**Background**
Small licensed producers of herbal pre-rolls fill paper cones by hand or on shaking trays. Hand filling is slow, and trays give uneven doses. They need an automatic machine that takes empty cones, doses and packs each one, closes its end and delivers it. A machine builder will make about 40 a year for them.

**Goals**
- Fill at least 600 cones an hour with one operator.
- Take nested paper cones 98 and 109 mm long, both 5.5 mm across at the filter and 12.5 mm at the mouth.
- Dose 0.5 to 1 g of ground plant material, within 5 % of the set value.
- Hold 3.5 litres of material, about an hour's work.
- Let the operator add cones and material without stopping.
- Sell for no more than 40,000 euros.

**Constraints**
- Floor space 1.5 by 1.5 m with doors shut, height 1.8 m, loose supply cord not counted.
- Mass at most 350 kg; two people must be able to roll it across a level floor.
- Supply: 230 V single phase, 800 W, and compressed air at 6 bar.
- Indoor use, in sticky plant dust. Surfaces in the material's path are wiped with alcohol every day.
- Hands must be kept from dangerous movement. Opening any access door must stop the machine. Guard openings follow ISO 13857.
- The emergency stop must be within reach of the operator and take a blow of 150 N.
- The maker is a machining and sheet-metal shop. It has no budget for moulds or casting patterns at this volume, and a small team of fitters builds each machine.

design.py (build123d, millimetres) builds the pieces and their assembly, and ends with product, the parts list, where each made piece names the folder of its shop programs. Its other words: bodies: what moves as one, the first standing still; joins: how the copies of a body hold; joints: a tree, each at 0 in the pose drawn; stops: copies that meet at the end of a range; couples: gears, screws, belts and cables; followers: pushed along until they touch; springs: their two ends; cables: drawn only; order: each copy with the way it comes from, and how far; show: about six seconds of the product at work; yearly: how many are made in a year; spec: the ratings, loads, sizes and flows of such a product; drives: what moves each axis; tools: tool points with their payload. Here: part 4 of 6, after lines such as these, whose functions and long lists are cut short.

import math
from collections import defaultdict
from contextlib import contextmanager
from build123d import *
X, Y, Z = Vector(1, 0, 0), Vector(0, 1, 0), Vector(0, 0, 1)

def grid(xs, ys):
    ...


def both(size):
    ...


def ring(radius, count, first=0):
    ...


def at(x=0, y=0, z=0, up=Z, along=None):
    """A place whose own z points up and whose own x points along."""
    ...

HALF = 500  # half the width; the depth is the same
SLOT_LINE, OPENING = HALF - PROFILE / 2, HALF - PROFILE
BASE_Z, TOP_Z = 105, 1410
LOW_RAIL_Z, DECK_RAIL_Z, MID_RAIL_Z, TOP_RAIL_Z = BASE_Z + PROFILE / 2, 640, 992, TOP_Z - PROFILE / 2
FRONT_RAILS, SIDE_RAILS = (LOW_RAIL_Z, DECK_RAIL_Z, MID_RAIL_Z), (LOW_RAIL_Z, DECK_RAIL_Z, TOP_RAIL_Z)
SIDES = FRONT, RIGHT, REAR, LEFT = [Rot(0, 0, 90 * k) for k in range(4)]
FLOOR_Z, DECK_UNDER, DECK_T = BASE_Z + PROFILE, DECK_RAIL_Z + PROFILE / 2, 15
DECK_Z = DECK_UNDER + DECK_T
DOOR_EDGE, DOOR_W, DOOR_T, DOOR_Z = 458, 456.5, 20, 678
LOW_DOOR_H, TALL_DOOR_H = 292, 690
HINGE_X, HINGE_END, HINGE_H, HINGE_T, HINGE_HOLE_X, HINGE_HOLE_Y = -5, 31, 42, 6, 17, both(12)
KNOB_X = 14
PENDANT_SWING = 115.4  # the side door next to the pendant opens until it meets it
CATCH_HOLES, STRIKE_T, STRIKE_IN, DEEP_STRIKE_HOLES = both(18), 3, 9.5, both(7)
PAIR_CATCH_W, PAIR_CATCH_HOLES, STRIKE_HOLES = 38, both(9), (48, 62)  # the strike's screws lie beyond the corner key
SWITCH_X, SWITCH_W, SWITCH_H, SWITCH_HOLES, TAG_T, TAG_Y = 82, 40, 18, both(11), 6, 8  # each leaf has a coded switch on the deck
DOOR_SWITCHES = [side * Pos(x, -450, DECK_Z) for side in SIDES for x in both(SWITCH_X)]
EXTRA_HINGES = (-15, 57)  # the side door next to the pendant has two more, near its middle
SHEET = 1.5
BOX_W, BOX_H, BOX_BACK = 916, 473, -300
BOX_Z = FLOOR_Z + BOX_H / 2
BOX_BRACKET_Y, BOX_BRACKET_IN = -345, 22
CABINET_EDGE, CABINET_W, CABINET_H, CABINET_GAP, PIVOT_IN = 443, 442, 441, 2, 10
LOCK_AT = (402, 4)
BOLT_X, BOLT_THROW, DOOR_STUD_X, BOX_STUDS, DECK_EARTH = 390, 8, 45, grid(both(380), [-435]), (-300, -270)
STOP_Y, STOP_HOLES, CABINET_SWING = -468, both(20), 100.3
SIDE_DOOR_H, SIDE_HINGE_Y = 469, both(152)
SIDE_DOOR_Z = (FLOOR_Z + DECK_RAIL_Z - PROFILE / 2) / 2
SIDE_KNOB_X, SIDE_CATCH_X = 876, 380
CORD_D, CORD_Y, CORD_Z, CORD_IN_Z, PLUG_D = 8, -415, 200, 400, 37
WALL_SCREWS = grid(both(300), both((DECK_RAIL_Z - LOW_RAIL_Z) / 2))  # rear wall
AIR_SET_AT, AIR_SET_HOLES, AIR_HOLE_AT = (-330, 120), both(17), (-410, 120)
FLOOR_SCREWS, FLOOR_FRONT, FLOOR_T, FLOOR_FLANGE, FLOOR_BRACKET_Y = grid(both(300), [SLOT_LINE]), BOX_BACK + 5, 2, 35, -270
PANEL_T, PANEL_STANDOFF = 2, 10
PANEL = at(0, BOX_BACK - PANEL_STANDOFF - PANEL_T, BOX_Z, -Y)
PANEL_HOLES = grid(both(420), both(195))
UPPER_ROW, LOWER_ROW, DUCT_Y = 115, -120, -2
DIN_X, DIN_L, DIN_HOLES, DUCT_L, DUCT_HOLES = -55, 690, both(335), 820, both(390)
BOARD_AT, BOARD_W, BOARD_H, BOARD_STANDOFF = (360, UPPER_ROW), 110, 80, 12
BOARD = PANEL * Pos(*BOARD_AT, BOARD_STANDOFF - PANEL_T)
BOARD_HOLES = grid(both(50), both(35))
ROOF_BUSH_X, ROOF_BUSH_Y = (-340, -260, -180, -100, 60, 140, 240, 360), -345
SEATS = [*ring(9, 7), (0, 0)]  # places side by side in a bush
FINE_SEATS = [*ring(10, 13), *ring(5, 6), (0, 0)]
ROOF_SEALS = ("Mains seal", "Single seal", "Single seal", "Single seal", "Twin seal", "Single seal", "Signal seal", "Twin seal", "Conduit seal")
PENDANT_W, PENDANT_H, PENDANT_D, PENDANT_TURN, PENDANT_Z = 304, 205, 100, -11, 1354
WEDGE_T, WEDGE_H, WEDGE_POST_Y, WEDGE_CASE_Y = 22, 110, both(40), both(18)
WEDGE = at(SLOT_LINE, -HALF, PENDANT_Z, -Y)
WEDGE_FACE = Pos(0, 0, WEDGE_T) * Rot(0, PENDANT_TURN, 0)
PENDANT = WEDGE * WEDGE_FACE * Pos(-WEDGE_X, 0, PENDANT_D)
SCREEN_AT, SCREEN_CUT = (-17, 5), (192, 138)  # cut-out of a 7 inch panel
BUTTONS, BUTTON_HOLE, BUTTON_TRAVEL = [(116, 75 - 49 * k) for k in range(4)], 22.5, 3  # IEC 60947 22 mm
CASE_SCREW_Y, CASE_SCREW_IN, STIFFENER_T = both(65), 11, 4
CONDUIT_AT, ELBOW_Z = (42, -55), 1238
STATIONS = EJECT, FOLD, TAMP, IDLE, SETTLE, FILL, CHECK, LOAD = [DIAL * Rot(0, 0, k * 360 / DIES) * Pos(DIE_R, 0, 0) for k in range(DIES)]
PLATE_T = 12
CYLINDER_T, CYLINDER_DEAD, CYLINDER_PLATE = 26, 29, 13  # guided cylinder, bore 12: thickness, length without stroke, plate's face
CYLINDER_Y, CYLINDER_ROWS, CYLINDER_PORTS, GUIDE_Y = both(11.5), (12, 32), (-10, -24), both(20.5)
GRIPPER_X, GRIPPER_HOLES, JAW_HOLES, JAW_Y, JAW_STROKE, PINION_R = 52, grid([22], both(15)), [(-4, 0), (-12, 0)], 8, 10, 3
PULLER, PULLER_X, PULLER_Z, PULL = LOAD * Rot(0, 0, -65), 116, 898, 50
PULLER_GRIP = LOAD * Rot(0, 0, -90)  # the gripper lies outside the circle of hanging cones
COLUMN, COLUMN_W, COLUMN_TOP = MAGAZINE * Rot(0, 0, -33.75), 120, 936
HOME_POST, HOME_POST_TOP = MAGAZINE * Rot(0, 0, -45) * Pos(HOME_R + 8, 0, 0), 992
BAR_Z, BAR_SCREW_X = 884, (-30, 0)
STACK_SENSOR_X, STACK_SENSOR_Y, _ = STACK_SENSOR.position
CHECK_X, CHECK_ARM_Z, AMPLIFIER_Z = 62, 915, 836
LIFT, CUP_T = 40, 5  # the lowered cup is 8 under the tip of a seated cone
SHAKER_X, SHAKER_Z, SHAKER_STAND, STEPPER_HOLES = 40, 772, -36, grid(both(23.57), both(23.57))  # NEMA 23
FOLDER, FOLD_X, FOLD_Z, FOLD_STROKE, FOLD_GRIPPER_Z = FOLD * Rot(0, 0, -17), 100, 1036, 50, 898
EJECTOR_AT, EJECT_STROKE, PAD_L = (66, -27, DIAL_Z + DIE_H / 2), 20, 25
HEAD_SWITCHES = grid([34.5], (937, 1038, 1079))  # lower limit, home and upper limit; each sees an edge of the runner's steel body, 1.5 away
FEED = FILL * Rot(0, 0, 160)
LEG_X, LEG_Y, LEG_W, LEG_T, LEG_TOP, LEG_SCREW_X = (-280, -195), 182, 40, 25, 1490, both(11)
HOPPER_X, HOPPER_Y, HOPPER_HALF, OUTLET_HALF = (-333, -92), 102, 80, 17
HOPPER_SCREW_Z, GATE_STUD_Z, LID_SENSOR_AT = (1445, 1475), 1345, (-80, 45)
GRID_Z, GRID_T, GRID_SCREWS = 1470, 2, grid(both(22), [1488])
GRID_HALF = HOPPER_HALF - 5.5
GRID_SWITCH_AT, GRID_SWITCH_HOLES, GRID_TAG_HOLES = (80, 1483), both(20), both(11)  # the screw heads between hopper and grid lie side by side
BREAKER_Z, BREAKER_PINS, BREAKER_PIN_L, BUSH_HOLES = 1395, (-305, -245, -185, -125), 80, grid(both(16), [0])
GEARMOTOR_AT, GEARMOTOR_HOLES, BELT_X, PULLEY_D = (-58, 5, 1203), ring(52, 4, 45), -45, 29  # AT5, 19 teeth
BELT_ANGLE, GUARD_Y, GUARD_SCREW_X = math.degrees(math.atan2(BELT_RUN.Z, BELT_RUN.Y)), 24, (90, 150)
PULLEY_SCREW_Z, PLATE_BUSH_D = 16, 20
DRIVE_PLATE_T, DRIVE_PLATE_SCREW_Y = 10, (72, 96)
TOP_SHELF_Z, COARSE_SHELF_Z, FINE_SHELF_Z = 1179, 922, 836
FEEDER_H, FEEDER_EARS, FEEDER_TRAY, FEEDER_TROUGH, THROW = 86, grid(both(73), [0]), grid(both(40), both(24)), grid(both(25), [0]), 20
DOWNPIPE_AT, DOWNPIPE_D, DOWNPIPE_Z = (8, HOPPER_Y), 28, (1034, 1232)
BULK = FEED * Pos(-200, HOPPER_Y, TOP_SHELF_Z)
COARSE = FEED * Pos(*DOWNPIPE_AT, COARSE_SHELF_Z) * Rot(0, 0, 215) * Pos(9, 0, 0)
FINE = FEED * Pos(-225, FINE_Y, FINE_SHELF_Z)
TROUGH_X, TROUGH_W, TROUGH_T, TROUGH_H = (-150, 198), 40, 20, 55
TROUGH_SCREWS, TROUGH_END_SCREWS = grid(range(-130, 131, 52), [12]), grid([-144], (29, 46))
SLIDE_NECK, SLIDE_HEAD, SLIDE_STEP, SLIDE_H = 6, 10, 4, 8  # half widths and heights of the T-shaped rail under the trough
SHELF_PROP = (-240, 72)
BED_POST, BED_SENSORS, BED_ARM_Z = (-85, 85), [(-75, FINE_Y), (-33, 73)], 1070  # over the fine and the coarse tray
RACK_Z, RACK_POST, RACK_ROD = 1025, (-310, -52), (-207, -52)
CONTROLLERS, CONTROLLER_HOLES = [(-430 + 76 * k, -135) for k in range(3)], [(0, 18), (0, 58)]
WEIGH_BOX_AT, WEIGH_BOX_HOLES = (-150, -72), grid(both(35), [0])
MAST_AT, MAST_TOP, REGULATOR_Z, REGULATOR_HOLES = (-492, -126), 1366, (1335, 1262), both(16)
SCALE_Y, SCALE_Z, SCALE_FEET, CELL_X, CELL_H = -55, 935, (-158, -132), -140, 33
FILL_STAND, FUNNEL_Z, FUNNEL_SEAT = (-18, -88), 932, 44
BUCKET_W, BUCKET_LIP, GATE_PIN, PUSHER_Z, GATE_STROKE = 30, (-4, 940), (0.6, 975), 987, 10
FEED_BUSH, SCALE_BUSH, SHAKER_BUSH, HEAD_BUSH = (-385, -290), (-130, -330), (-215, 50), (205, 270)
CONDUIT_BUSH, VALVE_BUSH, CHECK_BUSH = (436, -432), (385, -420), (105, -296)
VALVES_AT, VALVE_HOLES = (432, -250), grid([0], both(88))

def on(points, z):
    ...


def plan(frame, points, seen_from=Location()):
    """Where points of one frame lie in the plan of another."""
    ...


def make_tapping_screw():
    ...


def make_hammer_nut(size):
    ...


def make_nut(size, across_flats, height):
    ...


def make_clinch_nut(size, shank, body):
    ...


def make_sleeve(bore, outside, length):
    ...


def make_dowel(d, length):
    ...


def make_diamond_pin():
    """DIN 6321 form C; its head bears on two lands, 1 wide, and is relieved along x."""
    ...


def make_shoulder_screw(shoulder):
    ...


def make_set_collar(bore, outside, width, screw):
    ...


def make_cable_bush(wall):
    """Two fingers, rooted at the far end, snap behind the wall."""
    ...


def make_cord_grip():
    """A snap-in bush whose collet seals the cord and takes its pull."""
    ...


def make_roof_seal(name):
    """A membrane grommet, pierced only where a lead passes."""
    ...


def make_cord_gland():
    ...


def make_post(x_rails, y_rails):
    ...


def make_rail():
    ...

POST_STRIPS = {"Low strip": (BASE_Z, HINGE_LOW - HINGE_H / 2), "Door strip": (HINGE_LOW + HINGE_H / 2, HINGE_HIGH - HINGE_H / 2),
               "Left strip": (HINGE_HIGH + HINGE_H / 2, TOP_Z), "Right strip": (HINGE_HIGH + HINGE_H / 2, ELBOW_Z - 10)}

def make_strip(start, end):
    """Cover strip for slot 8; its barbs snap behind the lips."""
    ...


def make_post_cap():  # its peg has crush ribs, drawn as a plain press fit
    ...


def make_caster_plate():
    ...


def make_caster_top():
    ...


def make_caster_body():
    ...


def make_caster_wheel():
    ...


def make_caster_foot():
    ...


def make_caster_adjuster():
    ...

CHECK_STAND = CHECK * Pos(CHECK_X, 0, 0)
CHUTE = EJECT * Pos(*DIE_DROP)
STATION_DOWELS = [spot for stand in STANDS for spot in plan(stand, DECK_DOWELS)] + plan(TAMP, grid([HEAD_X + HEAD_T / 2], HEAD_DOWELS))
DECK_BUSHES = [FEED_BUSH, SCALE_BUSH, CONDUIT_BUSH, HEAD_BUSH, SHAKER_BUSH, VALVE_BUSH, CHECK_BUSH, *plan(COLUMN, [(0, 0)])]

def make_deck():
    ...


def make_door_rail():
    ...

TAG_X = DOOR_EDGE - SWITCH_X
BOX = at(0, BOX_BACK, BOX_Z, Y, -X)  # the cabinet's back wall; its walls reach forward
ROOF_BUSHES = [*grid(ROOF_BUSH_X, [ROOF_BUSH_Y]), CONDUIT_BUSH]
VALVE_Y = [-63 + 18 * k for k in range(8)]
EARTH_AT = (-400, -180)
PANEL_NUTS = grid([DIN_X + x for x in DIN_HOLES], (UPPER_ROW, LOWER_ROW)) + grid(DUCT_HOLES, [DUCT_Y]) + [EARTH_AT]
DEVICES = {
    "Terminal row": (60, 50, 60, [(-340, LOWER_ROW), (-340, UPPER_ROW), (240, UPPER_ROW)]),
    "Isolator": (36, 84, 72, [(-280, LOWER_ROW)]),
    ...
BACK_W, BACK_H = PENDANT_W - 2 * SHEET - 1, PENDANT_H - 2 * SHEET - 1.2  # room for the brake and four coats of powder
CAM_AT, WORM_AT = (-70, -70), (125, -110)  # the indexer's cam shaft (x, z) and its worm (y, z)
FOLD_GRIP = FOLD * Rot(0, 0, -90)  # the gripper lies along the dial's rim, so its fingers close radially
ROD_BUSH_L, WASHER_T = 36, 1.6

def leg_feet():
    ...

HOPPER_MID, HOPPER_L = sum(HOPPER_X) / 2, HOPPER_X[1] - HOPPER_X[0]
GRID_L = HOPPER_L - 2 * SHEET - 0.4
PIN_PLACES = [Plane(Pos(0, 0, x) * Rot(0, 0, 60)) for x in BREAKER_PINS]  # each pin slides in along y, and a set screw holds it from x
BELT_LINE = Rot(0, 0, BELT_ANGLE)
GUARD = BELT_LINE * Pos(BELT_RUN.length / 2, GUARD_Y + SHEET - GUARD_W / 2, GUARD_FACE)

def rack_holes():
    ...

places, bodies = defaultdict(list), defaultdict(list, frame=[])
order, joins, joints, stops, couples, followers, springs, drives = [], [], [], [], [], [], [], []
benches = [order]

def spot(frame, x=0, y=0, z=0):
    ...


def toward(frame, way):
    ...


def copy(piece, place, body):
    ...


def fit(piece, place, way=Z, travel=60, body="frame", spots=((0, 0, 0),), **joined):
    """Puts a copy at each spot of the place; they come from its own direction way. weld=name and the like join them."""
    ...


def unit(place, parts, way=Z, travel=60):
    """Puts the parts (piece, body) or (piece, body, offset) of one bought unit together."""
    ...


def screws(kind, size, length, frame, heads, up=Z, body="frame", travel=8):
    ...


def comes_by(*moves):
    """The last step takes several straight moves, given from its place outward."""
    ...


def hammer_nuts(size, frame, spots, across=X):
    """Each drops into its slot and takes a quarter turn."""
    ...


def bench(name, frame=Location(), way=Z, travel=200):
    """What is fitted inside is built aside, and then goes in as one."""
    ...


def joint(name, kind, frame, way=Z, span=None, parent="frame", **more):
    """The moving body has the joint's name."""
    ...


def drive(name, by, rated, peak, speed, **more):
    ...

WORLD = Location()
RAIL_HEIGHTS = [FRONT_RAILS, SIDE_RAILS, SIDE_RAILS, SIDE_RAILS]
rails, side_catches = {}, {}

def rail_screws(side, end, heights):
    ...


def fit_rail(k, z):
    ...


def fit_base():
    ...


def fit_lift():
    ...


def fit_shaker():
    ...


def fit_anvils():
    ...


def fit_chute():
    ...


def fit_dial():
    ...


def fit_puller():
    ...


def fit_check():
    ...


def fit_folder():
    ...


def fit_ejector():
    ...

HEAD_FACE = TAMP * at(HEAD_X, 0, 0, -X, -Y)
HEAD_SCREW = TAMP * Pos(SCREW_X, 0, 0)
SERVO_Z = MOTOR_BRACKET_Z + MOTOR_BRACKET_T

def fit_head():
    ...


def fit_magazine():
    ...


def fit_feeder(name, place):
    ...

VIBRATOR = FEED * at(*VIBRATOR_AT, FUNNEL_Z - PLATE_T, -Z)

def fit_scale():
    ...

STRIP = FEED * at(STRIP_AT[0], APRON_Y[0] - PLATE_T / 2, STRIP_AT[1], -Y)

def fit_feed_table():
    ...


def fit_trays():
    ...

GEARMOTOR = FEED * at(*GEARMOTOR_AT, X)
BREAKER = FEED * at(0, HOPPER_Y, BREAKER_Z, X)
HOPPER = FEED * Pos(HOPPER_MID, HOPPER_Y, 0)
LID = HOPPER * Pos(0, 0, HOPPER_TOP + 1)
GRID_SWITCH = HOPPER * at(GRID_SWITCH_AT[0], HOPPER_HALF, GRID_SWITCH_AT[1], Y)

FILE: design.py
def fit_bulk_feeder():
    under = TOP_SHELF_Z - PLATE_T
    with bench("top shelf", FEED, -Y):
        fit("Top shelf", FEED * Pos(0, 0, TOP_SHELF_Z))
        fit("Drive plate", GEARMOTOR, Y)
        screws("Cap", 5, 20, FEED, on(grid([GEARMOTOR_AT[0] + DRIVE_PLATE_T / 2], DRIVE_PLATE_SCREW_Y), under), -Z)
        _, motor, _, shaft = unit(GEARMOTOR, [("Breaker gearhead", "frame"), ("Breaker motor", "frame"), ("Breaker motor cap", "frame"), ("Gearhead shaft", "breaker drive")], -Z)
        screws("Cap", 5, 16, GEARMOTOR, on(GEARMOTOR_HOLES, DRIVE_PLATE_T - 5.5))
    screws("Cap", 6, 40, FEED, [(x, LEG_Y + LEG_T, under + PLATE_T / 2) for x, _ in leg_feet()], Y)
    screws("Cap", 6, 16, FEED, [(*SHELF_PROP, TOP_SHELF_Z - 6.5)])
    joint("breaker drive", "hinge", GEARMOTOR)
    drive("breaker drive", ("Breaker gearhead-1", shaft), 3, 4, 270)
    with bench("downpipe"):
        pipe = fit("Downpipe", FEED * Pos(*DOWNPIPE_AT, DOWNPIPE_Z[0]))
        fit("Downpipe mouth", FEED * Pos(*DOWNPIPE_AT, DOWNPIPE_Z[1]), weld=pipe)
    screws("Set", 5, 10, FEED * Pos(*DOWNPIPE_AT), [(DOWNPIPE_D / 2 + 10, 0, under + PLATE_T / 2)], X)
    top = fit_feeder("bulk feeder", BULK)
    fit("Trough rail", top, body="bulk feeder")
    screws("Flat", 5, 16, top, on(FEEDER_TROUGH, SLIDE_H), body="bulk feeder")
    with bench("trough", FEED, -X, 400):
        fit("Trough floor", top, body="bulk feeder")
        fit("Trough end", top, -X, body="bulk feeder")
        for side, y in ((-1, -TROUGH_W / 2), (1, TROUGH_W / 2 + SHEET)):
            fit("Trough side", top * at(0, y, 0, -Y), Z * -side, body="bulk feeder")
            screws("Button", 4, 10, top, [(x, side * (TROUGH_W / 2 + SHEET), z) for x, z in TROUGH_SCREWS + TROUGH_END_SCREWS], Y * side, "bulk feeder")
    fit("Trough thumb screw", top * at(TROUGH_X[0], 0, SLIDE_STEP, -X), travel=30, body="bulk feeder")


def fit_hopper():
    left, right = HOPPER_X
    with bench("hopper", travel=250):
        back = fit("Hopper back", HOPPER)
        ends = [fit("Hopper end", FEED * at(left, HOPPER_Y, 0, X), -Z, weld=back), fit("Hopper outlet end", FEED * at(right - SHEET, HOPPER_Y, 0, X), weld=back)]
        fit("Hopper front", HOPPER * Rot(0, 0, 180), Y, weld=ends)
        stud = FEED * at(right, HOPPER_Y, GATE_STUD_Z, X)
        fit("Clinch nut M4", stud * at(0, 0, -SHEET, -Z), travel=10, press=ends[1])
        fit("Slide gate", stud)
        fit("Thumb screw", stud * Pos(0, 0, SHEET))
        faces = BREAKER * at(0, 0, left, -Z), BREAKER * at(0, 0, right)
        for face in faces:
            fit("Breaker bush", face)
            screws("Button", 4, 12, face, on(BUSH_HOLES, -SHEET), -Z)
            fit("Nut M4", face, spots=on(BUSH_HOLES, 6))
        fit("Breaker shaft", BREAKER, travel=350, body="bridge breaker")
        for pin in (BREAKER * place.location for place in PIN_PLACES):
            fit("Breaker pin", pin * at(0, -BREAKER_PIN_L / 2, 0, Y), body="bridge breaker")
            comes_by(toward(pin, Y * (BREAKER_PIN_L / 2 + 7)), toward(pin, X * 20), Z * 150)
            screws("Set", 3, 4, pin, [(6, 0, 0)], X, "bridge breaker")
        for face in faces:
            fit("Shaft collar", face * Pos(0, 0, 14.1), travel=70, body="bridge breaker")
            screws("Set", 6, 6, face, [(-12, 0, 20.1)], -X, "bridge breaker")
        fit("Grid switch", GRID_SWITCH)
        screws("Button", 4, 6, GRID_SWITCH, on(grid(GRID_SWITCH_HOLES, [0]), -SHEET), -Z)
    screws("Button", 5, 12, FEED, [(x, LEG_Y - SHEET, z) for x, z in grid(LEG_X, HOPPER_SCREW_Z)], -Y)
    low, high = GEARMOTOR * Pos(0, 0, BELT_X - GEARMOTOR_AT[0]), BREAKER * Pos(0, 0, BELT_X)
    driver = fit("Pulley", low, travel=22, body="breaker drive")
    screws("Set", 4, 5, low, [(-10.5, 0, PULLEY_SCREW_Z)], -X, "breaker drive")
    fit("Plate bush", BREAKER * Pos(0, 0, GEARMOTOR_AT[0]))
    driven = fit("Pulley", high, body="bridge breaker")
    screws("Set", 4, 8, high, [(-11, 0, PULLEY_SCREW_Z)], -X, "bridge breaker")
    belt = copy("Belt", low * BELT_LINE, "frame")
    order.append({"put": [belt], "in_place": "wound"})  # the endless belt slides on together with its pulleys
    joint("bridge breaker", "hinge", high)
    couples.append({"follows": "bridge breaker", "drive": "breaker drive", "between": [driven, driver], "belt": belt})
    fit("Belt guard", GEARMOTOR * GUARD, travel=80)
    screws("Button", 4, 10, GEARMOTOR * BELT_LINE, [(x, GUARD_Y + SHEET, DRIVE_PLATE_T / 2) for x in GUARD_SCREW_X], Y)
    with bench("grid"):
        guard = fit("Hopper grid", HOPPER * at(0, 0, GRID_Z, -Z))
        for end, (y, z) in grid(both(1), GRID_SCREWS):
            fit("Clinch nut M4", HOPPER * at(end * (GRID_L / 2 - GRID_T), y, z, X * -end), travel=10, press=guard)
        tag = HOPPER * at(GRID_SWITCH_AT[0], GRID_HALF - GRID_T, GRID_SWITCH_AT[1], -Y)
        fit("Grid tag", tag, travel=40)
        screws("Button", 4, 6, tag, on(grid(GRID_TAG_HOLES, [0]), -GRID_T), -Z)
    for end in both(1):
        screws("Button", 4, 8, HOPPER, [(end * HOPPER_L / 2, y, z) for y, z in GRID_SCREWS], X * end)
    with bench("lid"):
        fit("Hopper lid", LID, rests=[back, *ends])
        sensor = LID * Pos(*LID_SENSOR_AT)
        fit("Level sensor", sensor * Pos(0, 0, -23))
        fit("Sensor nut", sensor)
        fit("Sensor nut", sensor * Pos(0, 0, -7), -Z)


CONTROLLER_FACES = [FEED * at(x, y, RACK_Z, -Y) for x, y in CONTROLLERS]
REGULATORS = [FEED * at(MAST_AT[0] + 10, MAST_AT[1], z, X) for z in REGULATOR_Z]


def fit_rack():
    under = RACK_Z - PLATE_T
    fit("Controller rack", FEED * Pos(0, 0, RACK_Z))
    screws("Cap", 6, 16, FEED, on([RACK_POST, RACK_ROD], RACK_Z - 6.5))
    for k, face in enumerate(CONTROLLER_FACES):
        parts = ["Controller", "Controller keypad", "Controller display", "Controller switch", "Controller socket"] + ["Controller plug"] * (k < 2)
        unit(face, [(piece, "frame") for piece in parts], Z, 20)
    fit("Weighing amplifier", FEED * Pos(*WEIGH_BOX_AT, RACK_Z), -Y)
    screws("Cap", 4, 20, FEED, on(rack_holes(), under), -Z)
    with bench("mast"):
        fit("Regulator mast", FEED * Pos(*MAST_AT))
        for place in REGULATORS:
            fit("Grip regulator", place)
            screws("Cap", 4, 12, place, on(grid([0], REGULATOR_HOLES), 4))
    screws("Cap", 6, 25, FEED, [(*MAST_AT, under)], -Z)


def door_place(side, hand, edge, z):
    """x runs from the hinged edge across the door, z out of it."""
    return side * at(-hand * edge, -HALF, z, -Y, X * hand)


def fit_control_panel():
    with bench("control panel", way=-Y, travel=260):
        panel = fit("Control panel", PANEL)
        fit("Board standoff", BOARD, -Z, spots=on(BOARD_HOLES, -BOARD_STANDOFF), press=panel)
        fit("Clinch nut M4", PANEL * at(0, 0, -PANEL_T, -Z), spots=[(x, -y, 0) for x, y in PANEL_NUTS], press=panel)
        rows = {row: fit("Mounting rail", PANEL * Pos(DIN_X, row, 0)) for row in (UPPER_ROW, LOWER_ROW)}
        screws("Button", 4, 6, PANEL, on(grid([DIN_X + x for x in DIN_HOLES], rows), 1))
        fit("Wiring duct", PANEL * Pos(0, DUCT_Y, 0))
        screws("Button", 4, 8, PANEL, on(grid(DUCT_HOLES, [DUCT_Y]), 2) + [(*EARTH_AT, 0)])
        for name, (*_, spots) in DEVICES.items():
            for x, row in spots:
                fit(name, PANEL * Pos(x, row, 0), travel=200, snap=rows[row])
        fit("Valve board", BOARD)
        screws("Cap", 3, 8, BOARD, on(BOARD_HOLES, 1.6))
    screws("Button", 5, 10, PANEL, on(PANEL_HOLES, 0), travel=200)


CABINET_DOORS = {"right cabinet door": -1, "left cabinet door": 1}
DOOR_STUDS = {name: Pos(hand * (DOOR_STUD_X - CABINET_EDGE), PIVOT_IN - HALF, BOX_Z - CABINET_H / 2) for name, hand in CABINET_DOORS.items()}
SIDE_DOOR_STUD = at(PIVOT_IN - HALF, DOOR_STUD_X - DOOR_EDGE, SIDE_DOOR_Z + SIDE_DOOR_H / 2, -Z)


def fit_earth_stud(place, sheet, body="frame"):
    fit("Earth stud", place, -Z, body=body, press=sheet)
    fit("Nut M4", place * Pos(0, 0, SHEET), body=body)  # the lead's ring lug and toothed washer lie under it, on bare metal


def fit_brackets(y):
    """One on each low side rail; gives the places of their upper holes."""
    for end in both(1):
        bracket = at(end * OPENING, y, LOW_RAIL_Z, X * -end, Y * -end)
        hammer_nuts(6, bracket, [(0, 0)], Y)
        fit("Cabinet bracket", bracket)
        screws("Button", 6, 16, bracket, [(0, 0, 6)])
    return on(grid(both(OPENING - BOX_BRACKET_IN), [y]), FLOOR_Z)


def fit_cabinet():
    doors = {name: door_place(FRONT, hand, CABINET_EDGE, BOX_Z) for name, hand in CABINET_DOORS.items()}
    pivots = {name: [door * at(PIVOT_IN, end * (BOX_H / 2 - SHEET), -PIVOT_IN, Y * -end) for end in both(1)] for name, door in doors.items()}
    feet = fit_brackets(BOX_BRACKET_Y)
    with bench("cabinet", way=-Y, travel=260):
        box = fit("Cabinet", BOX)
        for place in sum(pivots.values(), []):
            fit("Pivot boss", place, weld=box)
        rim = fit("Cabinet rim", at(0, SHEET - HALF, BOX_Z, -Y), weld=box)
        fit("Panel standoff", at(0, BOX_BACK, BOX_Z, -Y), -Z, spots=on(PANEL_HOLES, 0), press=box)
        for x, y, z in feet:
            fit("Clinch nut M5", Pos(x, y, z + SHEET), press=box)
            comes_by(Z * 60, X * -math.copysign(60, x), Y * -250)
        for x, y in BOX_STUDS:
            fit_earth_stud(Pos(x, y, FLOOR_Z), box)
        for seal, place in zip(ROOF_SEALS, ROOF_BUSHES):
            fit(seal, Pos(*place, FLOOR_Z + BOX_H), snap=box)
        catch = fit("Cabinet catch", Pos(0, STOP_Y, FLOOR_Z + SHEET))
        comes_by(Z * 60, Y * -250)
        fit_control_panel()
        for name, door in doors.items():
            with bench(name, door):
                leaf = fit(name.capitalize(), door * Pos(CABINET_W / 2, 0, 0), body=name)
                fit_earth_stud(DOOR_STUDS[name], leaf, name)
                first = {"lock": 90}
                if name.startswith("right"):
                    lock = door * Pos(*LOCK_AT)
                    pair = unit(lock, [("Lock body", name), ("Lock handle", "lock")])
                    joins.append([pair[0], leaf, "clamp"])  # by the spring clip that comes with the lock
                    fit("Lock cam", lock, -Z, body="lock")
                    screws("Button", 4, 10, lock, [(0, -24, -23.1)], -Z, "lock")
                else:
                    bolt = door * at(BOLT_X, SHEET - CABINET_H / 2, -PIVOT_IN, Y)
                    plunger = unit(bolt, [("Bolt body", name), ("Bolt pin", "door bolt")])
                    joins.append([plunger[0], leaf, "crimp"])  # clinched: the sheet is pressed into a groove round its shank
                    first["door bolt"] = BOLT_THROW
            if "door bolt" in first:  # this door is set in foot first, with its bolt behind the rim, and then tipped upright
                comes_by(Z * 10, Y * -200)
                benches[-1][-1]["turn"] = {"at": spot(door, y=-CABINET_H / 2), "axis": list(X), "angle": 10}
            for place in pivots[name]:
                fit("Door pivot", place * at(0, 0, -1.4, -Z))
            joint(name, "hinge", door * Pos(PIVOT_IN, 0, -PIVOT_IN), -Y, (0, CABINET_SWING), after=first)
            stops.extend([{"joint": name, "at": 0, "between": [leaf, catch]}, {"joint": name, "at": CABINET_SWING, "between": [leaf, rim]}])
    screws("Button", 5, 12, Pos(0, 0, -5), feet, -Z)
    fit("Cord grip", at(-BOX_W / 2, CORD_Y, CORD_IN_Z, -X), snap=box)
    fit("Mains plug", PLUG)
    screws("Button", 4, 10, WORLD, on(grid(STOP_HOLES, [STOP_Y + 18]), FLOOR_Z), -Z)
    joint("lock", "hinge", lock * Pos(0, -24, 0), Z, (0, 90), "right cabinet door", holds_by=pair)
    joint("door bolt", "slide", bolt, Z, (0, BOLT_THROW), "left cabinet door")
    stops.extend({"joint": "door bolt", "at": end, "between": plunger} for end in (0, BOLT_THROW))


def fit_floor():
    hammer_nuts(6, Pos(0, 0, FLOOR_Z), FLOOR_SCREWS, Y)
    feet = fit_brackets(FLOOR_BRACKET_Y)
    with bench("floor"):
        floor = fit("Floor", Pos(0, 0, FLOOR_Z))
        fit("Clinch nut M5", Pos(0, 0, FLOOR_T), spots=feet, press=floor)
    comes_by(Z * 20, Y * -38, X * 1000)
    screws("Button", 6, 12, WORLD, on(FLOOR_SCREWS, FLOOR_Z + FLOOR_T))
    screws("Button", 5, 12, Pos(0, 0, -5), feet, -Z)
    fit("Bin", CHUTE * at(40, 0, FLOOR_Z + FLOOR_T, -Z), X, 420, rests=floor)


def fit_air():
    hammer_nuts(6, WALL, WALL_SCREWS, Y)
    with bench("rear wall", WALL):
        wall = fit("Rear wall", WALL)
        fit("Air set", WALL * Pos(*AIR_SET_AT, SHEET))
        screws("Button", 5, 10, WALL * Pos(*AIR_SET_AT), on(grid(AIR_SET_HOLES, [0]), 0), -Z)
        fit("Cable bush", WALL * Pos(*AIR_HOLE_AT, SHEET), snap=wall)
    screws("Button", 6, 12, WALL, on(WALL_SCREWS, SHEET))
    fit("Valve island", VALVES)
    screws("Cap", 5, 20, VALVES, on(VALVE_HOLES, 10))


WALL = REAR * at(0, -HALF, (DECK_RAIL_Z + LOW_RAIL_Z) / 2, -Y)
VALVES = Pos(*VALVES_AT, DECK_Z)
PLUG = at(-525, 560, PLUG_D / 2, Y)


def catch_place(side, x, z):
    return side * at(x, -OPENING, z, Y, -X)


def fit_catch(piece, place, holes):
    hammer_nuts(5, place, grid(holes, [0]), Y)
    catch = fit(piece, place, -Y, 30)
    screws("Button", 5, 16, place, on(grid(holes, [0]), 6))
    return catch


def hang(name, door, heights, pieces, shut, swing=180):
    """A hinge at each height between a post and the door that stands in its opening."""
    for y in heights:
        hinge = door * Pos(HINGE_X, y, 0)
        hammer_nuts(5, hinge, grid([-HINGE_HOLE_X], HINGE_HOLE_Y))
        leaves = unit(hinge, [(pieces[0], "frame"), (pieces[1], name)], travel=12)
        screws("Flat", 5, 16, hinge, on(grid([-HINGE_HOLE_X], HINGE_HOLE_Y), HINGE_T))
        screws("Flat", 5, 12, hinge, on(grid([HINGE_HOLE_X], HINGE_HOLE_Y), HINGE_T), body=name)
    joint(name, "hinge", door * Pos(HINGE_X, 0, HINGE_T), -Y, (0, swing))
    stops.append({"joint": name, "at": 0, "between": shut})
    if swing == 180:
        stops.append({"joint": name, "at": swing, "between": leaves})


def fit_side_doors():
    for name, side, hand in (("right side door", RIGHT, 1), ("left side door", LEFT, -1)):
        door = door_place(side, hand, DOOR_EDGE, SIDE_DOOR_Z)
        with bench(name, door, travel=60):
            leaf = fit(name.capitalize(), door * Pos(DOOR_EDGE, 0, 0), body=name)
            fit("Clinch nut M5", door * at(HINGE_X + HINGE_HOLE_X, 0, -SHEET, -Z), body=name, spots=[(0, y + dy, 0) for y, dy in grid(SIDE_HINGE_Y, HINGE_HOLE_Y)], press=leaf)
            screws("Button", 5, 12, door, [(SIDE_KNOB_X, 0, -SHEET)], -Z, name)
            fit("Door knob", door * Pos(SIDE_KNOB_X, 0, 0), body=name)
            place = door * Pos(DOOR_EDGE + SIDE_CATCH_X, hand * (SIDE_DOOR_H / 2 - STRIKE_IN), -SHEET)
            strike = fit("Deep strike", place, -Z, body=name)
            screws("Button", 4, 10, place, on(grid(DEEP_STRIKE_HOLES, [0]), SHEET), body=name)
            if side is LEFT:
                gland = at(-HALF, CORD_Y, CORD_Z, -X)
                fit("Cord gland", gland, body=name)
                fit("Gland nut", gland * Pos(0, 0, -SHEET - 5), -Z, body=name)
                fit_earth_stud(SIDE_DOOR_STUD, leaf, name)
        hang(name, door, SIDE_HINGE_Y, ("Black post leaf", "Black door leaf"), [strike, side_catches[hand]])


def fit_clear_door(name, side, hand, height, catch):
    size, h = "Low" if height == LOW_DOOR_H else "Tall", height / 2
    door = door_place(side, hand, DOOR_EDGE, DOOR_Z + h)
    hinged, extra, swing = ("Right", EXTRA_HINGES, PENDANT_SWING) if side is RIGHT and hand == 1 else (size, (), 180)

    def rail_with_keys(end):
        rail = fit("Door rail" if end == hand else "Door sill", door * at(DOOR_W / 2, end * h, 0, Z, Y * -end), body=name)
        turns = ((0, X, -X), (DOOR_W, Y, -Y)) if end < 0 else ((0, -Y, -Y), (DOOR_W, -X, -X))
        return [fit("Corner key", door * at(x, end * h, 0, Z, along), way, body=name, press=rail) for x, along, way in turns]

    with bench(name, door, travel=60):
        low = rail_with_keys(-1)
        stiles = [fit(f"{hinged} hinge stile", door, Y, body=name, press=low[0]), fit(f"{size} knob stile", door * at(DOOR_W, 0, 0, Z, -X), -Y, body=name, press=low[1])]
        fit(f"{size} pane", door * Pos(DOOR_W / 2, 0, -DOOR_T / 2), Y, height, name)
        with bench(f"{name} rail", door, Y, 60):
            joins.extend([key, stile, "press"] for key, stile in zip(rail_with_keys(1), stiles))
        screws("Button", 5, 30, door, [(DOOR_W - KNOB_X, 0, -DOOR_T)], -Z, name)
        fit("Door knob", door * Pos(DOOR_W - KNOB_X, 0, 0), body=name)
        top, foot = door * at(DOOR_W - STRIKE_IN, hand * h, -DOOR_T, -Z, X * hand), door * at(TAG_X, hand * (TAG_Y - h), -DOOR_T, -Z)
        strike = fit("Door strike", top, body=name)
        fit("Tapping screw", top, travel=20, body=name, spots=on(grid([0], STRIKE_HOLES), STRIKE_T))
        fit("Door tag", foot, body=name)
        fit("Tapping screw", foot, travel=20, body=name, spots=on(grid(SWITCH_HOLES, [0]), STRIKE_T))
    hang(name, door, both(h - HINGE_END) + extra, ("Post leaf", "Door leaf"), [strike, catch], swing)


def fit_guards():
    for k, (side, word) in enumerate(zip(SIDES, ("front", "right", "rear", "left"))):
        top = RAIL_HEIGHTS[k][-1]
        with bench(f"{word} rail", side, -Y, 80):
            fit_rail(k, top)
            catch = fit_catch("Pair catch", catch_place(side, 0, top), PAIR_CATCH_HOLES)
        for end in both(1):
            rail_screws(side, end, [top])
        height = TALL_DOOR_H if k else LOW_DOOR_H
        for number, hand in ((1, 1), (2, -1)):
            fit_clear_door(f"{word} door {number}", side, hand, height, catch)


def fit_trim():
    for (k, z), rail in rails.items():
        if SIDES[k] is not REAR or z == TOP_RAIL_Z:
            fit("Rail strip", SIDES[k] * at(OPENING, -HALF, z, -X, Z), -Y, 20, snap=rail)
    for x, post, upper in ((-SLOT_LINE, "Left post-1", "Left strip"), (SLOT_LINE, "Right post-1", "Right strip")):
        for strip in ("Low strip", "Door strip", upper):
            fit(strip, Pos(x, -HALF, POST_STRIPS[strip][0]), -Y, 20, snap=post)
    for side, post in zip(SIDES, ("Left post-1", "Right post-1", "Rear post-1", "Rear post-2")):
        fit("Post cap", side * Pos(-SLOT_LINE, -SLOT_LINE, TOP_Z), press=post)


ELBOW = at(SLOT_LINE, -HALF, ELBOW_Z, -Y)
CONDUIT = PENDANT * at(CONDUIT_AT[0], -PENDANT_H / 2, CONDUIT_AT[1], -Y)


def fit_pendant():
    hammer_nuts(5, ELBOW, [(0, 32)])
    fit("Conduit elbow", ELBOW)
    screws("Button", 5, 16, ELBOW, [(0, 32, 5)])
    hammer_nuts(6, WEDGE, grid([0], WEDGE_POST_Y))
    fit("Pendant wedge", WEDGE)
    screws("Cap", 6, 20, WEDGE, on(grid([0], WEDGE_POST_Y), 10))
    with bench("pendant back", PENDANT):
        back = fit("Pendant back", PENDANT * at(0, 0, -PENDANT_D, -Z))
        fit("Pendant stiffener", PENDANT * at(0, 0, 2 - PENDANT_D, -Z), -Z, weld=back)
        for end in both(1):
            fit("Clinch nut M4", PENDANT * at(end * (BACK_W / 2 - 2), 0, CASE_SCREW_IN - PENDANT_D, X * -end), travel=10, spots=[(y, 0, 0) for y in CASE_SCREW_Y], press=back)
    screws("Button", 6, 16, WEDGE * WEDGE_FACE, on(grid([0], WEDGE_CASE_Y), 2 + STIFFENER_T))
    with bench("pendant", PENDANT):
        case = fit("Pendant case", PENDANT)
        screen, glass = unit(PENDANT * Pos(*SCREEN_AT), [("Touch panel", "frame"), ("Touch glass", "frame")])
        joins.extend([[screen, case, "snap"], [glass, screen, "glue"]])
        for button, (name, cap, body) in zip(BUTTONS, (("emergency stop", "Emergency mushroom", "Emergency body"), ("reset button", "Reset cap", "Button body"),
                                                       ("stop button", "Stop mushroom", "Button body"), ("start button", "Start cap", "Button body"))):
            pair = unit(PENDANT * Pos(*button), [(cap, name), (body, "frame")])
            joint(name, "slide", PENDANT * Pos(*button), -Z, (0, BUTTON_TRAVEL))
            stops.extend({"joint": name, "at": end, "between": pair} for end in (0, BUTTON_TRAVEL))
        fit("Panel nut", PENDANT, -Z, spots=on(BUTTONS, -SHEET - 6))
        fit("Conduit fitting", CONDUIT)
        fit("Panel nut", CONDUIT * Pos(0, 0, -SHEET - 6), -Z, 15)
    for end in both(1):
        screws("Button", 4, 10, PENDANT, [(end * PENDANT_W / 2, y, CASE_SCREW_IN - PENDANT_D) for y in CASE_SCREW_Y], X * end)


for stage in (fit_base, fit_floor, fit_lift, fit_shaker, fit_anvils, fit_chute, fit_dial, fit_ejector, fit_folder, fit_head, fit_puller, fit_check, fit_magazine, fit_scale, fit_feed_table,
              fit_trays, fit_bulk_feeder, fit_hopper, fit_rack, fit_cabinet, fit_air, fit_side_doors, fit_guards, fit_trim, fit_pendant):
    stage()


# ---------------------------------------------------------------- cables and air tubes

cables = []  # the ties that hold them to deck and stands are left out
BLACK, GREY_LEAD, EARTH = "black rubber", "dark grey rubber", "#5a9a32 rubber"
TRUNK_Z = DECK_RAIL_Z - 1  # leads cross under the deck at this height
passed = defaultdict(int)


def cable(d, *points, finish=BLACK, tight=False, moving=None, near=None):
    """A lead through corner points, bent at each with a radius of up to eight diameters. moving: the body that carries its far end, or what lies near (point, distance)."""
    line = [Vector(p) for p in points]
    ways = [(b - a).normalized() for a, b in zip(line, line[1:])]
    runs = [(b - a).length for a, b in zip(line, line[1:])]
    turns = [0, *(math.tan(math.radians(u.get_angle(v)) / 2) for u, v in zip(ways, ways[1:])), 0]
    through = [(line[0], ways[0])]
    for k in range(1, len(line) - 1):
        if turns[k] > 0.005:
            radius = min(8 * d, (runs[k - 1] - 0.5) / (turns[k - 1] + turns[k]), (runs[k] - 0.5) / (turns[k] + turns[k + 1]))
            if tight or abs(line[k].Z - TRUNK_Z) < 0.1:
                radius = min(radius, 3.3 * d)
            inward = (ways[k] - ways[k - 1]).normalized() * (radius * (math.hypot(1, turns[k]) - 1))
            through += [(line[k] - ways[k - 1] * (radius * turns[k]), ways[k - 1]), (line[k] + inward, (ways[k - 1] + ways[k]).normalized()), (line[k] + ways[k] * (radius * turns[k]), ways[k])]
    through.append((line[-1], ways[-1]))
    through = [here for k, here in enumerate(through) if k in (0, len(through) - 1) or min((here[0] - through[k + 1][0]).length, (here[0] - line[0]).length) > 1]
    carriers = ["frame"] * (len(through) - 4) + [moving or "frame"] * 4
    if near:
        carriers = [moving if (p - Vector(near[0])).length < near[1] else "frame" for p, _ in through]
    cables.append({"d": d, "finish": finish, "through": [[body, [round(v, 2) for v in p], [round(v, 4) for v in way]] for body, (p, way) in zip(carriers, through)]})


def way_in(frame, *points):
    return [spot(frame, *p) for p in points]


def seat_in(bush):
    passed[bush] += 1
    dx, dy = (FINE_SEATS if bush == (SENSOR_X, ROOF_BUSH_Y) else SEATS)[passed[bush] - 1]
    return bush[0] + dx, bush[1] + dy


def from_cabinet(name, number=1):
    """From the top of a device on the upper rail through the bush above it."""
    _, height, _, spots = DEVICES[name]
    x, y = seat_in((spots[number - 1][0], ROOF_BUSH_Y))
    return (x, y, BOX_Z + UPPER_ROW + height / 2), (x, y, TRUNK_Z)


def up_through(bush, top):
    x, y = seat_in(tuple(bush))
    return (x, y, TRUNK_Z), (x, y, top)


SENSORS = ("Terminal row", 3)
SENSOR_X = DEVICES["Terminal row"][3][2][0]

def wire_cabinet():
    """Two- and three-core leads between the devices, along the duct."""
    taken = set()

    def terminal(label):
        if label == "Valve board":
            return BOARD_AT[0], BOARD_AT[1] - BOARD_H / 2 + 8, 2
        name, _, number = label.partition("-")
        width, height, _, spots = DEVICES[name]
        x, row = spots[int(number or 1) - 1]
        return x, row - math.copysign(height / 2, row), (width - 8) // 40

    links = [("PLC", "Valve board"), ("Terminal row-1", "Isolator"), ("Isolator", "Breaker"), ("Breaker", "Mains filter"),
             ("Mains filter", "Power supply"), ("Mains filter", "Contactor-1"), ("Contactor-1", "Contactor-2"), ("Contactor-2", "Terminal row-2"),
             *grid(["Terminal row-2"], ("Inverter", "Motor relay", "Servo drive")), *grid(["Power supply"], ("Safety relay", "PLC")),
             *grid(["Safety relay"], ("Terminal row-3", "Contactor-1", "Contactor-2", "Stepper driver-1", "Stepper driver-2")),
             *grid(["PLC"], ("Terminal row-2", "Terminal row-3", "Inverter", "Stepper driver-1", "Stepper driver-2", "Motor relay", "Servo drive"))]
    for k, ends in enumerate(links):
        (xa, ya, na), (xb, yb, nb) = map(terminal, ends)
        a, b, z = next((a, b, z) for z in range(14, 58, 6) for a in range(xa - 20 * na, xa + 20 * na + 1, 20) for b in range(xb - 20 * nb, xb + 20 * nb + 1, 20)
                       if not {(a, z), (b, z)} & taken and (a == b or abs(a - b) >= 40))
        taken |= {(a, z), (b, z)}
        lane = DUCT_Y - 10 + 5 * (k % 5)
        lead = [(a, ya, z), (b, yb, z)] if a == b else [(a, ya, z), (a, lane, z), (b, lane, z), (b, yb, z)]
        cable(4, *way_in(PANEL, *lead), finish=GREY_LEAD, tight=True)
    for dy, colour in ((2.54, "red rubber"), (-2.54, "blue rubber")):  # switched 24 V for the valve board
        cable(2, *way_in(PANEL, (SENSOR_X + 30, UPPER_ROW + dy, 16), (BOARD_AT[0] - BOARD_W / 2 + 2, UPPER_ROW + dy, 16)), finish=colour)
    inlet = spot(PANEL, DEVICES["Terminal row"][3][0][0], LOWER_ROW - 25, 28)
    slack = [(-488, CORD_Y, CORD_IN_Z), (-476, CORD_Y + 105, 300), (-464.5, CORD_Y, CORD_Z)]  # a bow behind the door lets it swing right open
    grip = [(x - BOX_W / 2, CORD_Y, CORD_IN_Z) for x in (10, -1.5)]
    cable(CORD_D, inlet, (*inlet[:2], 195), (-415, CORD_Y, 195), (-415, CORD_Y, CORD_IN_Z), *grip, *slack, (7 - HALF, CORD_Y, CORD_Z), (-HALF - 10, CORD_Y, CORD_Z),
          (-541, CORD_Y, CORD_Z), (-541, CORD_Y + 30, 140), (-510, -200, 130), (-510, 250, 4), (-525, 340, 4), spot(PLUG, z=-30), spot(PLUG),
          moving="left side door", near=((-HALF, CORD_Y, CORD_Z), 55))
    for stud, name in zip(BOX_STUDS, reversed(CABINET_DOORS)):
        (x, y), z, door_stud = stud, FLOOR_Z + 10, spot(DOOR_STUDS[name], z=10)
        lug = spot(PANEL, -355 if x < 0 else -320, LOWER_ROW - 25, 48)
        cable(3, lug, (*lug[:2], 180), (x, y, 180), (x, y, z), finish=EARTH)
        cable(3, (x, y, z), (x, y, 240), (*door_stud[:2], 240), door_stud, finish=EARTH, moving=name, near=(door_stud, 55))
    cable(3, *from_cabinet("Terminal row", 2), (*DECK_EARTH, TRUNK_Z), (*DECK_EARTH, DECK_UNDER - 2.5), finish=EARTH)
    (x, y), stud = DECK_EARTH, spot(SIDE_DOOR_STUD, z=10)
    cable(3, (x - 4, y, DECK_UNDER - 2), (x - 60, y, 620), (-470, y, 420), (*stud[:2], 520), stud, finish=EARTH, moving="left side door", near=(stud, 55))
    cable(3, *way_in(PANEL, (-365, LOWER_ROW - 25, 12), (-365, EARTH_AT[1], 12), (EARTH_AT[0] + 3, EARTH_AT[1], 3)), finish=EARTH)


def wire_pendant():  # the leads run on unbroken inside the conduit, where they are not drawn
    x, y = CONDUIT_BUSH
    cable(18, spot(CONDUIT), spot(CONDUIT, z=16), spot(CONDUIT, z=82), (545, -535, 1170), spot(ELBOW, 21, -6, 19))
    cable(6, *way_in(ELBOW, (21, -6, 19), (4, 2, 19), (-6, -13, 19)), finish=GREY_LEAD)
    cable(18, spot(ELBOW, -6, -13, 19), (446, -515, 1170), (448, -445, 1070), (x, y, 940), (x, y, 590))
    cable(9, (x, y, 590), (x, y, 545), (SENSOR_X, y, BOX_Z + UPPER_ROW), spot(PANEL, SENSOR_X, UPPER_ROW, DEVICES["Terminal row"][2]), finish=GREY_LEAD)
    inside = (CONDUIT_AT[0], -PENDANT_H / 2, CONDUIT_AT[1])
    cable(5, *way_in(PENDANT, inside, (inside[0], -30, inside[2]), (inside[0], -30, -30)), finish=GREY_LEAD)
    contacts = plan(Pos(*BUTTONS[0]), grid([0], both(4))) + BUTTONS[1:]  # the emergency stop has two
    for (dx, dz), (x, y) in zip(ring(5, 2 * len(contacts)), [(x + side, y) for x, y in contacts for side in both(5)]):
        cable(2, *way_in(PENDANT, (inside[0] + dx, inside[1], inside[2] + dz), (inside[0] + dx, -72, inside[2] + dz), (x, y, -76), (x, y, -45)), finish=GREY_LEAD, tight=True)


def wire_drives():
    cable(6, *from_cabinet("Inverter"), (-260, -200, TRUNK_Z), (-260, -200, 480), (-135, -100, 480), (-135, WORM_AT[0] - 36, 480))
    cable(6, *from_cabinet("Stepper driver", 1), *up_through(SHAKER_BUSH, 720), *way_in(SETTLE, (SHAKER_X + 50, -10, 720), (SHAKER_X + 28.5, -10, 720)))
    cable(6, *from_cabinet("Stepper driver", 2), *up_through(DECK_BUSHES[-1], COLUMN_TOP - 118))
    for top, reach, y, z in ((1150, -105, -48, 53), (1175, -100, -46, 79)):  # power and encoder
        cable(7, *from_cabinet("Servo drive"), (175 + y + 48, -100, TRUNK_Z), (175 + y + 48, 100, TRUNK_Z), *up_through(HEAD_BUSH, top), *way_in(HEAD_SCREW, (0, reach, SERVO_Z + z), (0, y, SERVO_Z + z)))
    cable(6, *from_cabinet("Motor relay"), (-110, -290, TRUNK_Z), *up_through(FEED_BUSH, 1160),
          *way_in(FEED, (-272, -45, 1190), (-205, -55, 1145), (-140, -55, 1147), (-140, -19, 1147)))
    coils = (
        [*way_in(FEED, (-176, -76, 712), (-176, -76, 802), (-176, -25, 802), (-150, 110, 802), (-150, 110, 974)), *way_in(COARSE, (2, -60, 52), (2, -22, 52))],
        [*way_in(FEED, (-186, -84, 722), (-186, -84, 800), (-262, -80, 860), (-262, -31, 960), (-262, -31, 1231)), *way_in(BULK, (-10, -42, 52), (2, -22, 52))],
        [*way_in(FEED, (-195, -73, 732), (-195, -73, 800), (-228, -73, 850), (-228, -73, 888)), spot(FINE, -3, -22, 52)],
    )
    for k, (face, coil) in enumerate(zip(CONTROLLER_FACES, coils)):
        cable(6, *from_cabinet("Terminal row", 2), *up_through(FEED_BUSH, 900), *way_in(face, (0, -30, -122), (0, 50, -122), (0, 50, -95)))
        y = 10 * k - 15
        cable(5, *way_in(face, (21, 0, 12), (21, -50, 12)), *way_in(STRIP, (-130 + 12 * k, 150, 12), (-110 + 12 * k, y + 20, 9), (-60, y, 9), (-32, y, 9)))
        cable(5, spot(STRIP, 32, y, 9), *coil, tight=True)
    cable(4, *from_cabinet("Terminal row", 2), *up_through(FEED_BUSH, 765), *way_in(STRIP, (-112, 30, 12), (-60, 15, 9), (-32, 15, 9)), finish=EARTH)


def wire_sensors():
    def lead(*points):
        cable(3.5, *from_cabinet(*SENSORS), *points)

    sensor = LID * Pos(*LID_SENSOR_AT)
    cable(6, *way_in(sensor, (0, 0, 13), (0, 0, 36)), *way_in(FEED, (-300, 40, 1528), (-235, 5, 1522), (-200, 0, 1430), (-280, -30, 1320)), *way_in(CONTROLLER_FACES[1], (-17, 165, 5), (-17, 145, 5)))
    box = FEED * Pos(*WEIGH_BOX_AT, RACK_Z + 52)
    lead((200, -385, TRUNK_Z), (-100, -385, TRUNK_Z), *up_through(SCALE_BUSH, 700), *way_in(box, (-45, -60, -260), (-20, -60, -50), (0, -60, 0), (0, -37, 0)))
    cable(3, *way_in(FEED, (CELL_X, SCALE_Y, SCALE_Z + 15), (-186, SCALE_Y, SCALE_Z + 15)), *way_in(box, (-36, -55, -127), (-36, -55, 0), (-36, -37, 0)), finish=GREY_LEAD, tight=True)
    lead((200, -280, TRUNK_Z), (0, -200, 545), (0, -104, 545))  # dwell switch
    for k, (x, z) in enumerate(HEAD_SWITCHES):
        lead((186 + 5 * k, -100, TRUNK_Z), (186 + 5 * k, 100, TRUNK_Z), *up_through(HEAD_BUSH, z), *way_in(HEAD_FACE, (85, z, 4), (x + 6, z, 4)))
    lead((201, -100, TRUNK_Z), (201, 100, TRUNK_Z), *up_through(HEAD_BUSH, 1160), *way_in(HEAD_SCREW, *[(0, y, SERVO_Z + z) for y, z in ((-115, 4), (-68, 4), (-56, 30), (-40, 30))]))  # brake
    for face in CONTROLLER_FACES:  # run and slow signals
        lead((200, -375, TRUNK_Z), (-300, -375, TRUNK_Z), *up_through(FEED_BUSH, 900), *way_in(face, (20, -30, -116), (20, 80, -116), (20, 80, -95)))
    cable(3, *way_in(CONTROLLER_FACES[0], (-17, 145, 5), (-17, 168, 5), (30, 140, -20)), *way_in(CONTROLLER_FACES[1], (-20, 135, -116), (-20, 100, -116), (-20, 100, -95)))
    for (x, y), way in zip(BED_SENSORS, ([(-75, 130, 1120)], [(20, 135, 1072), (62, 102, 1072), (42, 72, 1110)])):
        lead((-100, -200, TRUNK_Z), *up_through(SHAKER_BUSH, 1040), *way_in(FEED, *way, (x, y, BED_ARM_Z + 52), (x, y, BED_ARM_Z + 30)))
    lead((200, -305, TRUNK_Z), *up_through(CHECK_BUSH, 705), (20, -280, 715), *way_in(FEED, (34, -116, 740), (34, -116, 900)), *way_in(VIBRATOR, (40, 0, 20), (12.5, 0, 20)))
    face = CHECK_STAND * Pos(PLATE_T + 6, 0, 0)
    lead((200, -300, TRUNK_Z), *up_through(CHECK_BUSH, 720), *way_in(face, (0, 0, 790), (0, 0, AMPLIFIER_Z - 14)))
    cable(4, *way_in(face, (0, 0, AMPLIFIER_Z + 14), (2, -4, 975)), *way_in(CHECK, (0, 0, 975), (0, 0, CHECK_ARM_Z + 30)))
    x, y, _ = spot(COLUMN, STACK_SENSOR_X, STACK_SENSOR_Y - COLUMN_W / 2)
    loop = [(262 + u, -295 - 1.2 * k, 888 + v) for k, (u, v) in enumerate(2 * ring(48, 8, -45))]  # spare length, coiled
    lead(*up_through(VALVE_BUSH, 700), (405, -345, 780), (415, -300, 900), (370, -295, 915), (330, -293, 890), *loop[2:], (300, -290, 825), (x, y, 825), (x, y, BAR_Z - 28))
    lead(*up_through(VALVE_BUSH, 700), *way_in(HOME_POST, (60, -20, 770), (24, 0, 850), (24, 0, HOME_POST_TOP + 4), (6, 0, HOME_POST_TOP + 4)))
    inner = OPENING - 4  # both channels of the ten door switches lie in series
    starts, ends = ([spot(switch, x, -6, 4) for switch in DOOR_SWITCHES] for x in both(SWITCH_W / 2))
    lead(*up_through(VALVE_BUSH, 695), (320, -inner, DECK_Z + 4), ends[1])
    for k, side in enumerate(SIDES):
        cable(3.5, ends[2 * k], starts[2 * k + 1])
        if side is not RIGHT:
            cable(3.5, ends[2 * k - 1], spot(side, -inner, -inner, DECK_Z + 4), starts[2 * k])
    for side in both(1):
        lead((300 * side, -240 + 40 * side, TRUNK_Z), (side * inner, 100, TRUNK_Z), (side * inner, SIDE_CATCH_X - 30, TRUNK_Z))
    (x, y), hole = AIR_SET_AT, AIR_HOLE_AT[0]
    lead((400, -250, TRUNK_Z), *way_in(WALL, (hole, y + 8, -150), (hole, y + 8, 40), (x - 27, y + 8, 40)))
    lead((-100, -200, TRUNK_Z), *up_through(SHAKER_BUSH, 700), *way_in(FEED, (-168, 205, 770), (-168, 196, 1380)), *way_in(GRID_SWITCH, (0, 55, 6), (0, 8, 6)))  # up beside a hopper leg


def pipe_air():
    (x, y), hole = AIR_SET_AT, AIR_HOLE_AT[0]
    under, over = up_through(VALVE_BUSH, DECK_Z + 22)
    cable(6, *way_in(WALL, (x - 27, y - 5, 28), (hole, y - 5, 28), (hole, y - 5, -150)), (410, -200, TRUNK_Z), (410, -340, TRUNK_Z), under, over, *way_in(VALVES, (12, -115, 22), (12, -80, 22)), finish="blue rubber")
    x, y = seat_in((BOARD_AT[0], ROOF_BUSH_Y))  # sixteen cores from the valve board to the coils
    cable(7, spot(BOARD, x - BOARD_AT[0], BOARD_H / 2 - 8, 5), (x, y, 580), (x, y, TRUNK_Z), *up_through(VALVE_BUSH, DECK_Z + 26), *way_in(VALVES, (-12, -115, 22), (-12, -80, 22)), finish=GREY_LEAD)
    x, y = seat_in((BOARD_AT[0], ROOF_BUSH_Y))  # eighteen cores from the PLC's inputs to the island's sensor sockets
    (width, _, _, [(plc, row)]), lane = DEVICES["PLC"], BOARD_AT[0]
    cable(7, *way_in(PANEL, (plc + width / 2, row, 50), (lane, row, 50), (lane, row + 60, 80), (lane, UPPER_ROW + 30, 80)), (x, y, 580), (x, y, TRUNK_Z),
          *up_through(VALVE_BUSH, DECK_Z + 26), *way_in(VALVES, (0, -115, 20), (0, -80, 20)), finish=GREY_LEAD)

    def pair(valve, side, middle, frame, ports, out, **more):
        """Two tubes from a valve, down beside the island, to the two ports of an air unit; the third port is the lead of its reed switches."""
        socket = way_in(VALVES, (side * 26, VALVE_Y[valve] + 8, 28), (side * 44, VALVE_Y[valve] + 8, 28))
        cable(2.5, *socket, *[Vector(p) + Vector(-3, 0, 4) for p in middle], *way_in(frame, Vector(ports[2]) + out * 1.2, ports[2]), finish=GREY_LEAD, **more)
        for k, port in zip(both(1), ports):
            x, y, top = 7 * k * side, VALVE_Y[valve], 98 - 3 * k
            start = way_in(VALVES, (x, y, 78), (x, y, top), (side * (39 - 2.5 * k), y, top), (side * (39 - 2.5 * k), y, 8 + 2.5 * k + 10 * (valve % 3)))
            cable(4, *start, *[Vector(p) + Vector(2, 2, 2) * k for p in middle], *way_in(frame, Vector(port) + out, port), **more)

    ports, jaws = [*[(0, 39, z) for z in CYLINDER_PORTS], (0, 29, -38)], [(22, -36, 0), (36, -36, 0), (29, -28, 9)]
    pair(0, -1, [(330, -345, 682), (20, -345, 682), (15, -290, 720)], FEED * Pos(0, FILL_STAND[1] - PLATE_T, PUSHER_Z), [(0, -44, -6), (0, -34, -6), (0, -24, -6)], Z * -120)
    pair(1, -1, [(330, -330, 692), (-20, -330, 692), (-40, -290, 700), (10, -240, 705), (30, -190, 715)], FILL * Pos(0, 0, DECK_Z + CYLINDER_DEAD + LIFT), ports, Y * 22)
    pair(3, -1, [(330, -280, 684), (230, -280, 684), (215, -265, 780)], PULLER * Pos(PULLER_X, 0, PULLER_Z), ports, Y * 18)
    pair(4, -1, [(340, -305, 700), (150, -320, 700), (111, -230, 760), (110, -220, 995), (90, -130, 995)], PULLER_GRIP * Pos(GRIPPER_X, 0, PULLER_Z + 1), jaws, Vector(0, -26, 4), moving="puller")
    far_ports = [(x, -y, z) for x, y, z in ports]
    pair(5, 1, [(468, -135, 716), (420, -50, 730), (345, -27, 745)], EJECT * at(*EJECTOR_AT, -X, -Y), far_ports, Y * -27)
    pair(6, 1, [(472, -130, 704), (420, 40, 716), (345, 85, 900)], FOLDER * at(FOLD_X, 0, FOLD_Z, -Z, -X), far_ports, Y * -24)
    pair(7, 1, [(466, -130, 710), (400, 30, 725), (330, 100, 880)], FOLD_GRIP * Pos(GRIPPER_X, 0, FOLD_GRIPPER_Z) * Rot(180, 0, 0), jaws, Y * -26)
    for k, (place, x) in enumerate(grid(REGULATORS, both(6))):  # low pressure for the two grippers, out and back
        cable(4, *way_in(VALVES, (-18 + 12 * k, -80, 30), (-18 + 12 * k, -125 - 5 * k, 30)), (300, -375 - 5 * k, 679), (-300, -375 - 5 * k, 679),
              *way_in(FEED, (-400 - 5 * k, -60, 700), (-425 - 5 * k, -25, 900), (-485, -45 - 5 * k, 1010), (-480, -90 - 5 * k, 1170)), *way_in(place, (x + 18, -50, 26), (x, -28, 24), (x, -11, 24)))


for stage in (wire_cabinet, wire_pendant, wire_drives, wire_sensors, pipe_air):
    stage()


# ---------------------------------------------------------------- assembly

def copies(piece, shape):
    return [place * shape for place in places[piece]]


if __name__ == "__main__":
    assembly = Compound(children=[
        *copies("Hammer nut M5", make_hammer_nut(5)),  # Hammer nut M5
        *copies("Hammer nut M6", make_hammer_nut(6)),  # Hammer nut M6
        *copies("Nut M4", make_nut(4, 7, 3.2)),  # Nut M4
        *copies("Nut M6", make_nut(6, 10, 5.2)),  # Nut M6
        *copies("Lock nut M3", make_nut(3, 5.5, 4)),  # Lock nut M3
        *copies("Lock nut M6", make_nut(6, 10, 7)),  # Lock nut M6
        *copies("Seat washer", make_sleeve(6.4, 18, WASHER_T)),  # Seat washer
        *copies("Tapping screw", make_tapping_screw()),  # Tapping screw
        *copies("Bearing nut", make_nut(8, 13, 4)),  # Bearing nut
        *copies("Sensor nut", make_nut(12, 18, 6)),  # Sensor nut
        *copies("Clinch nut M4", make_clinch_nut(4, 5.4, 7.9)),  # Clinch nut M4
        *copies("Clinch nut M5", make_clinch_nut(5, 6.4, 8.7)),  # Clinch nut M5
        *copies("Panel standoff", make_sleeve(5, 7.1, PANEL_STANDOFF)),  # Panel standoff
        *copies("Board standoff", make_sleeve(3, 4.2, BOARD_STANDOFF)),  # Board standoff
        *copies("Spindle bearing inner", make_sleeve(25, 32, 12)),  # Spindle bearing inner
        *copies("Spindle bearing outer", make_sleeve(32.2, 47, 12)),  # Spindle bearing outer
        *copies("Screw bearing inner", make_sleeve(8, 12.5, 7)),  # Screw bearing inner
        *copies("Screw bearing outer", make_sleeve(12.7, 22, 7)),  # Screw bearing outer
        *copies("Dowel", make_dowel(6, 16)),  # Dowel
        *copies("Small dowel", make_dowel(3, 10)),  # Small dowel
        *copies("Diamond pin", make_diamond_pin()),  # Diamond pin
        *copies("Breaker pin", make_dowel(4, BREAKER_PIN_L)),  # Breaker pin
        *copies("Jaw pivot", make_shoulder_screw(20)),  # Jaw pivot
        *copies("Rod collar", make_set_collar(6, 12, 8, 4)),  # Rod collar
        *copies("Shaft collar", make_set_collar(12, 22, 12, 6)),  # Shaft collar
        *copies("Cable bush", make_cable_bush(SHEET)),  # Cable bush
        *copies("Deck bush", make_cable_bush(DECK_T)),  # Deck bush
        *copies("Mains seal", make_roof_seal("Mains seal")),  # Mains seal
        *copies("Single seal", make_roof_seal("Single seal")),  # Single seal
        *copies("Twin seal", make_roof_seal("Twin seal")),  # Twin seal
        *copies("Signal seal", make_roof_seal("Signal seal")),  # Signal seal
        *copies("Conduit seal", make_roof_seal("Conduit seal")),  # Conduit seal
        *copies("Cord grip", make_cord_grip()),  # Cord grip
        *copies("Cord gland", make_cord_gland()),  # Cord gland
        *copies("Gland nut", make_nut(16, 22, 5)),  # Gland nut
        *copies("Left post", make_post(FRONT_RAILS, SIDE_RAILS)),  # Left post
        *copies("Right post", make_post(SIDE_RAILS, FRONT_RAILS)),  # Right post
        *copies("Rear post", make_post(SIDE_RAILS, SIDE_RAILS)),  # Rear post
        *copies("Rail", make_rail()),  # Rail
        *copies("Rail strip", make_strip(-OPENING, OPENING)),  # Rail strip
        *copies("Low strip", make_strip(*POST_STRIPS["Low strip"])),  # Low strip
        *copies("Door strip", make_strip(*POST_STRIPS["Door strip"])),  # Door strip
        *copies("Left strip", make_strip(*POST_STRIPS["Left strip"])),  # Left strip
        *copies("Right strip", make_strip(*POST_STRIPS["Right strip"])),  # Right strip
        *copies("Post cap", make_post_cap()),  # Post cap
        *copies("Caster plate", make_caster_plate()),  # Caster plate
        *copies("Caster top", make_caster_top()),  # Caster top
        *copies("Caster body", make_caster_body()),  # Caster body
        *copies("Caster wheel", make_caster_wheel()),  # Caster wheel
        *copies("Caster foot", make_caster_foot()),  # Caster foot
        *copies("Caster adjuster", make_caster_adjuster()),  # Caster adjuster
        *copies("Deck", make_deck()),  # Deck
        *copies("Door rail", make_door_rail()),  # Door rail
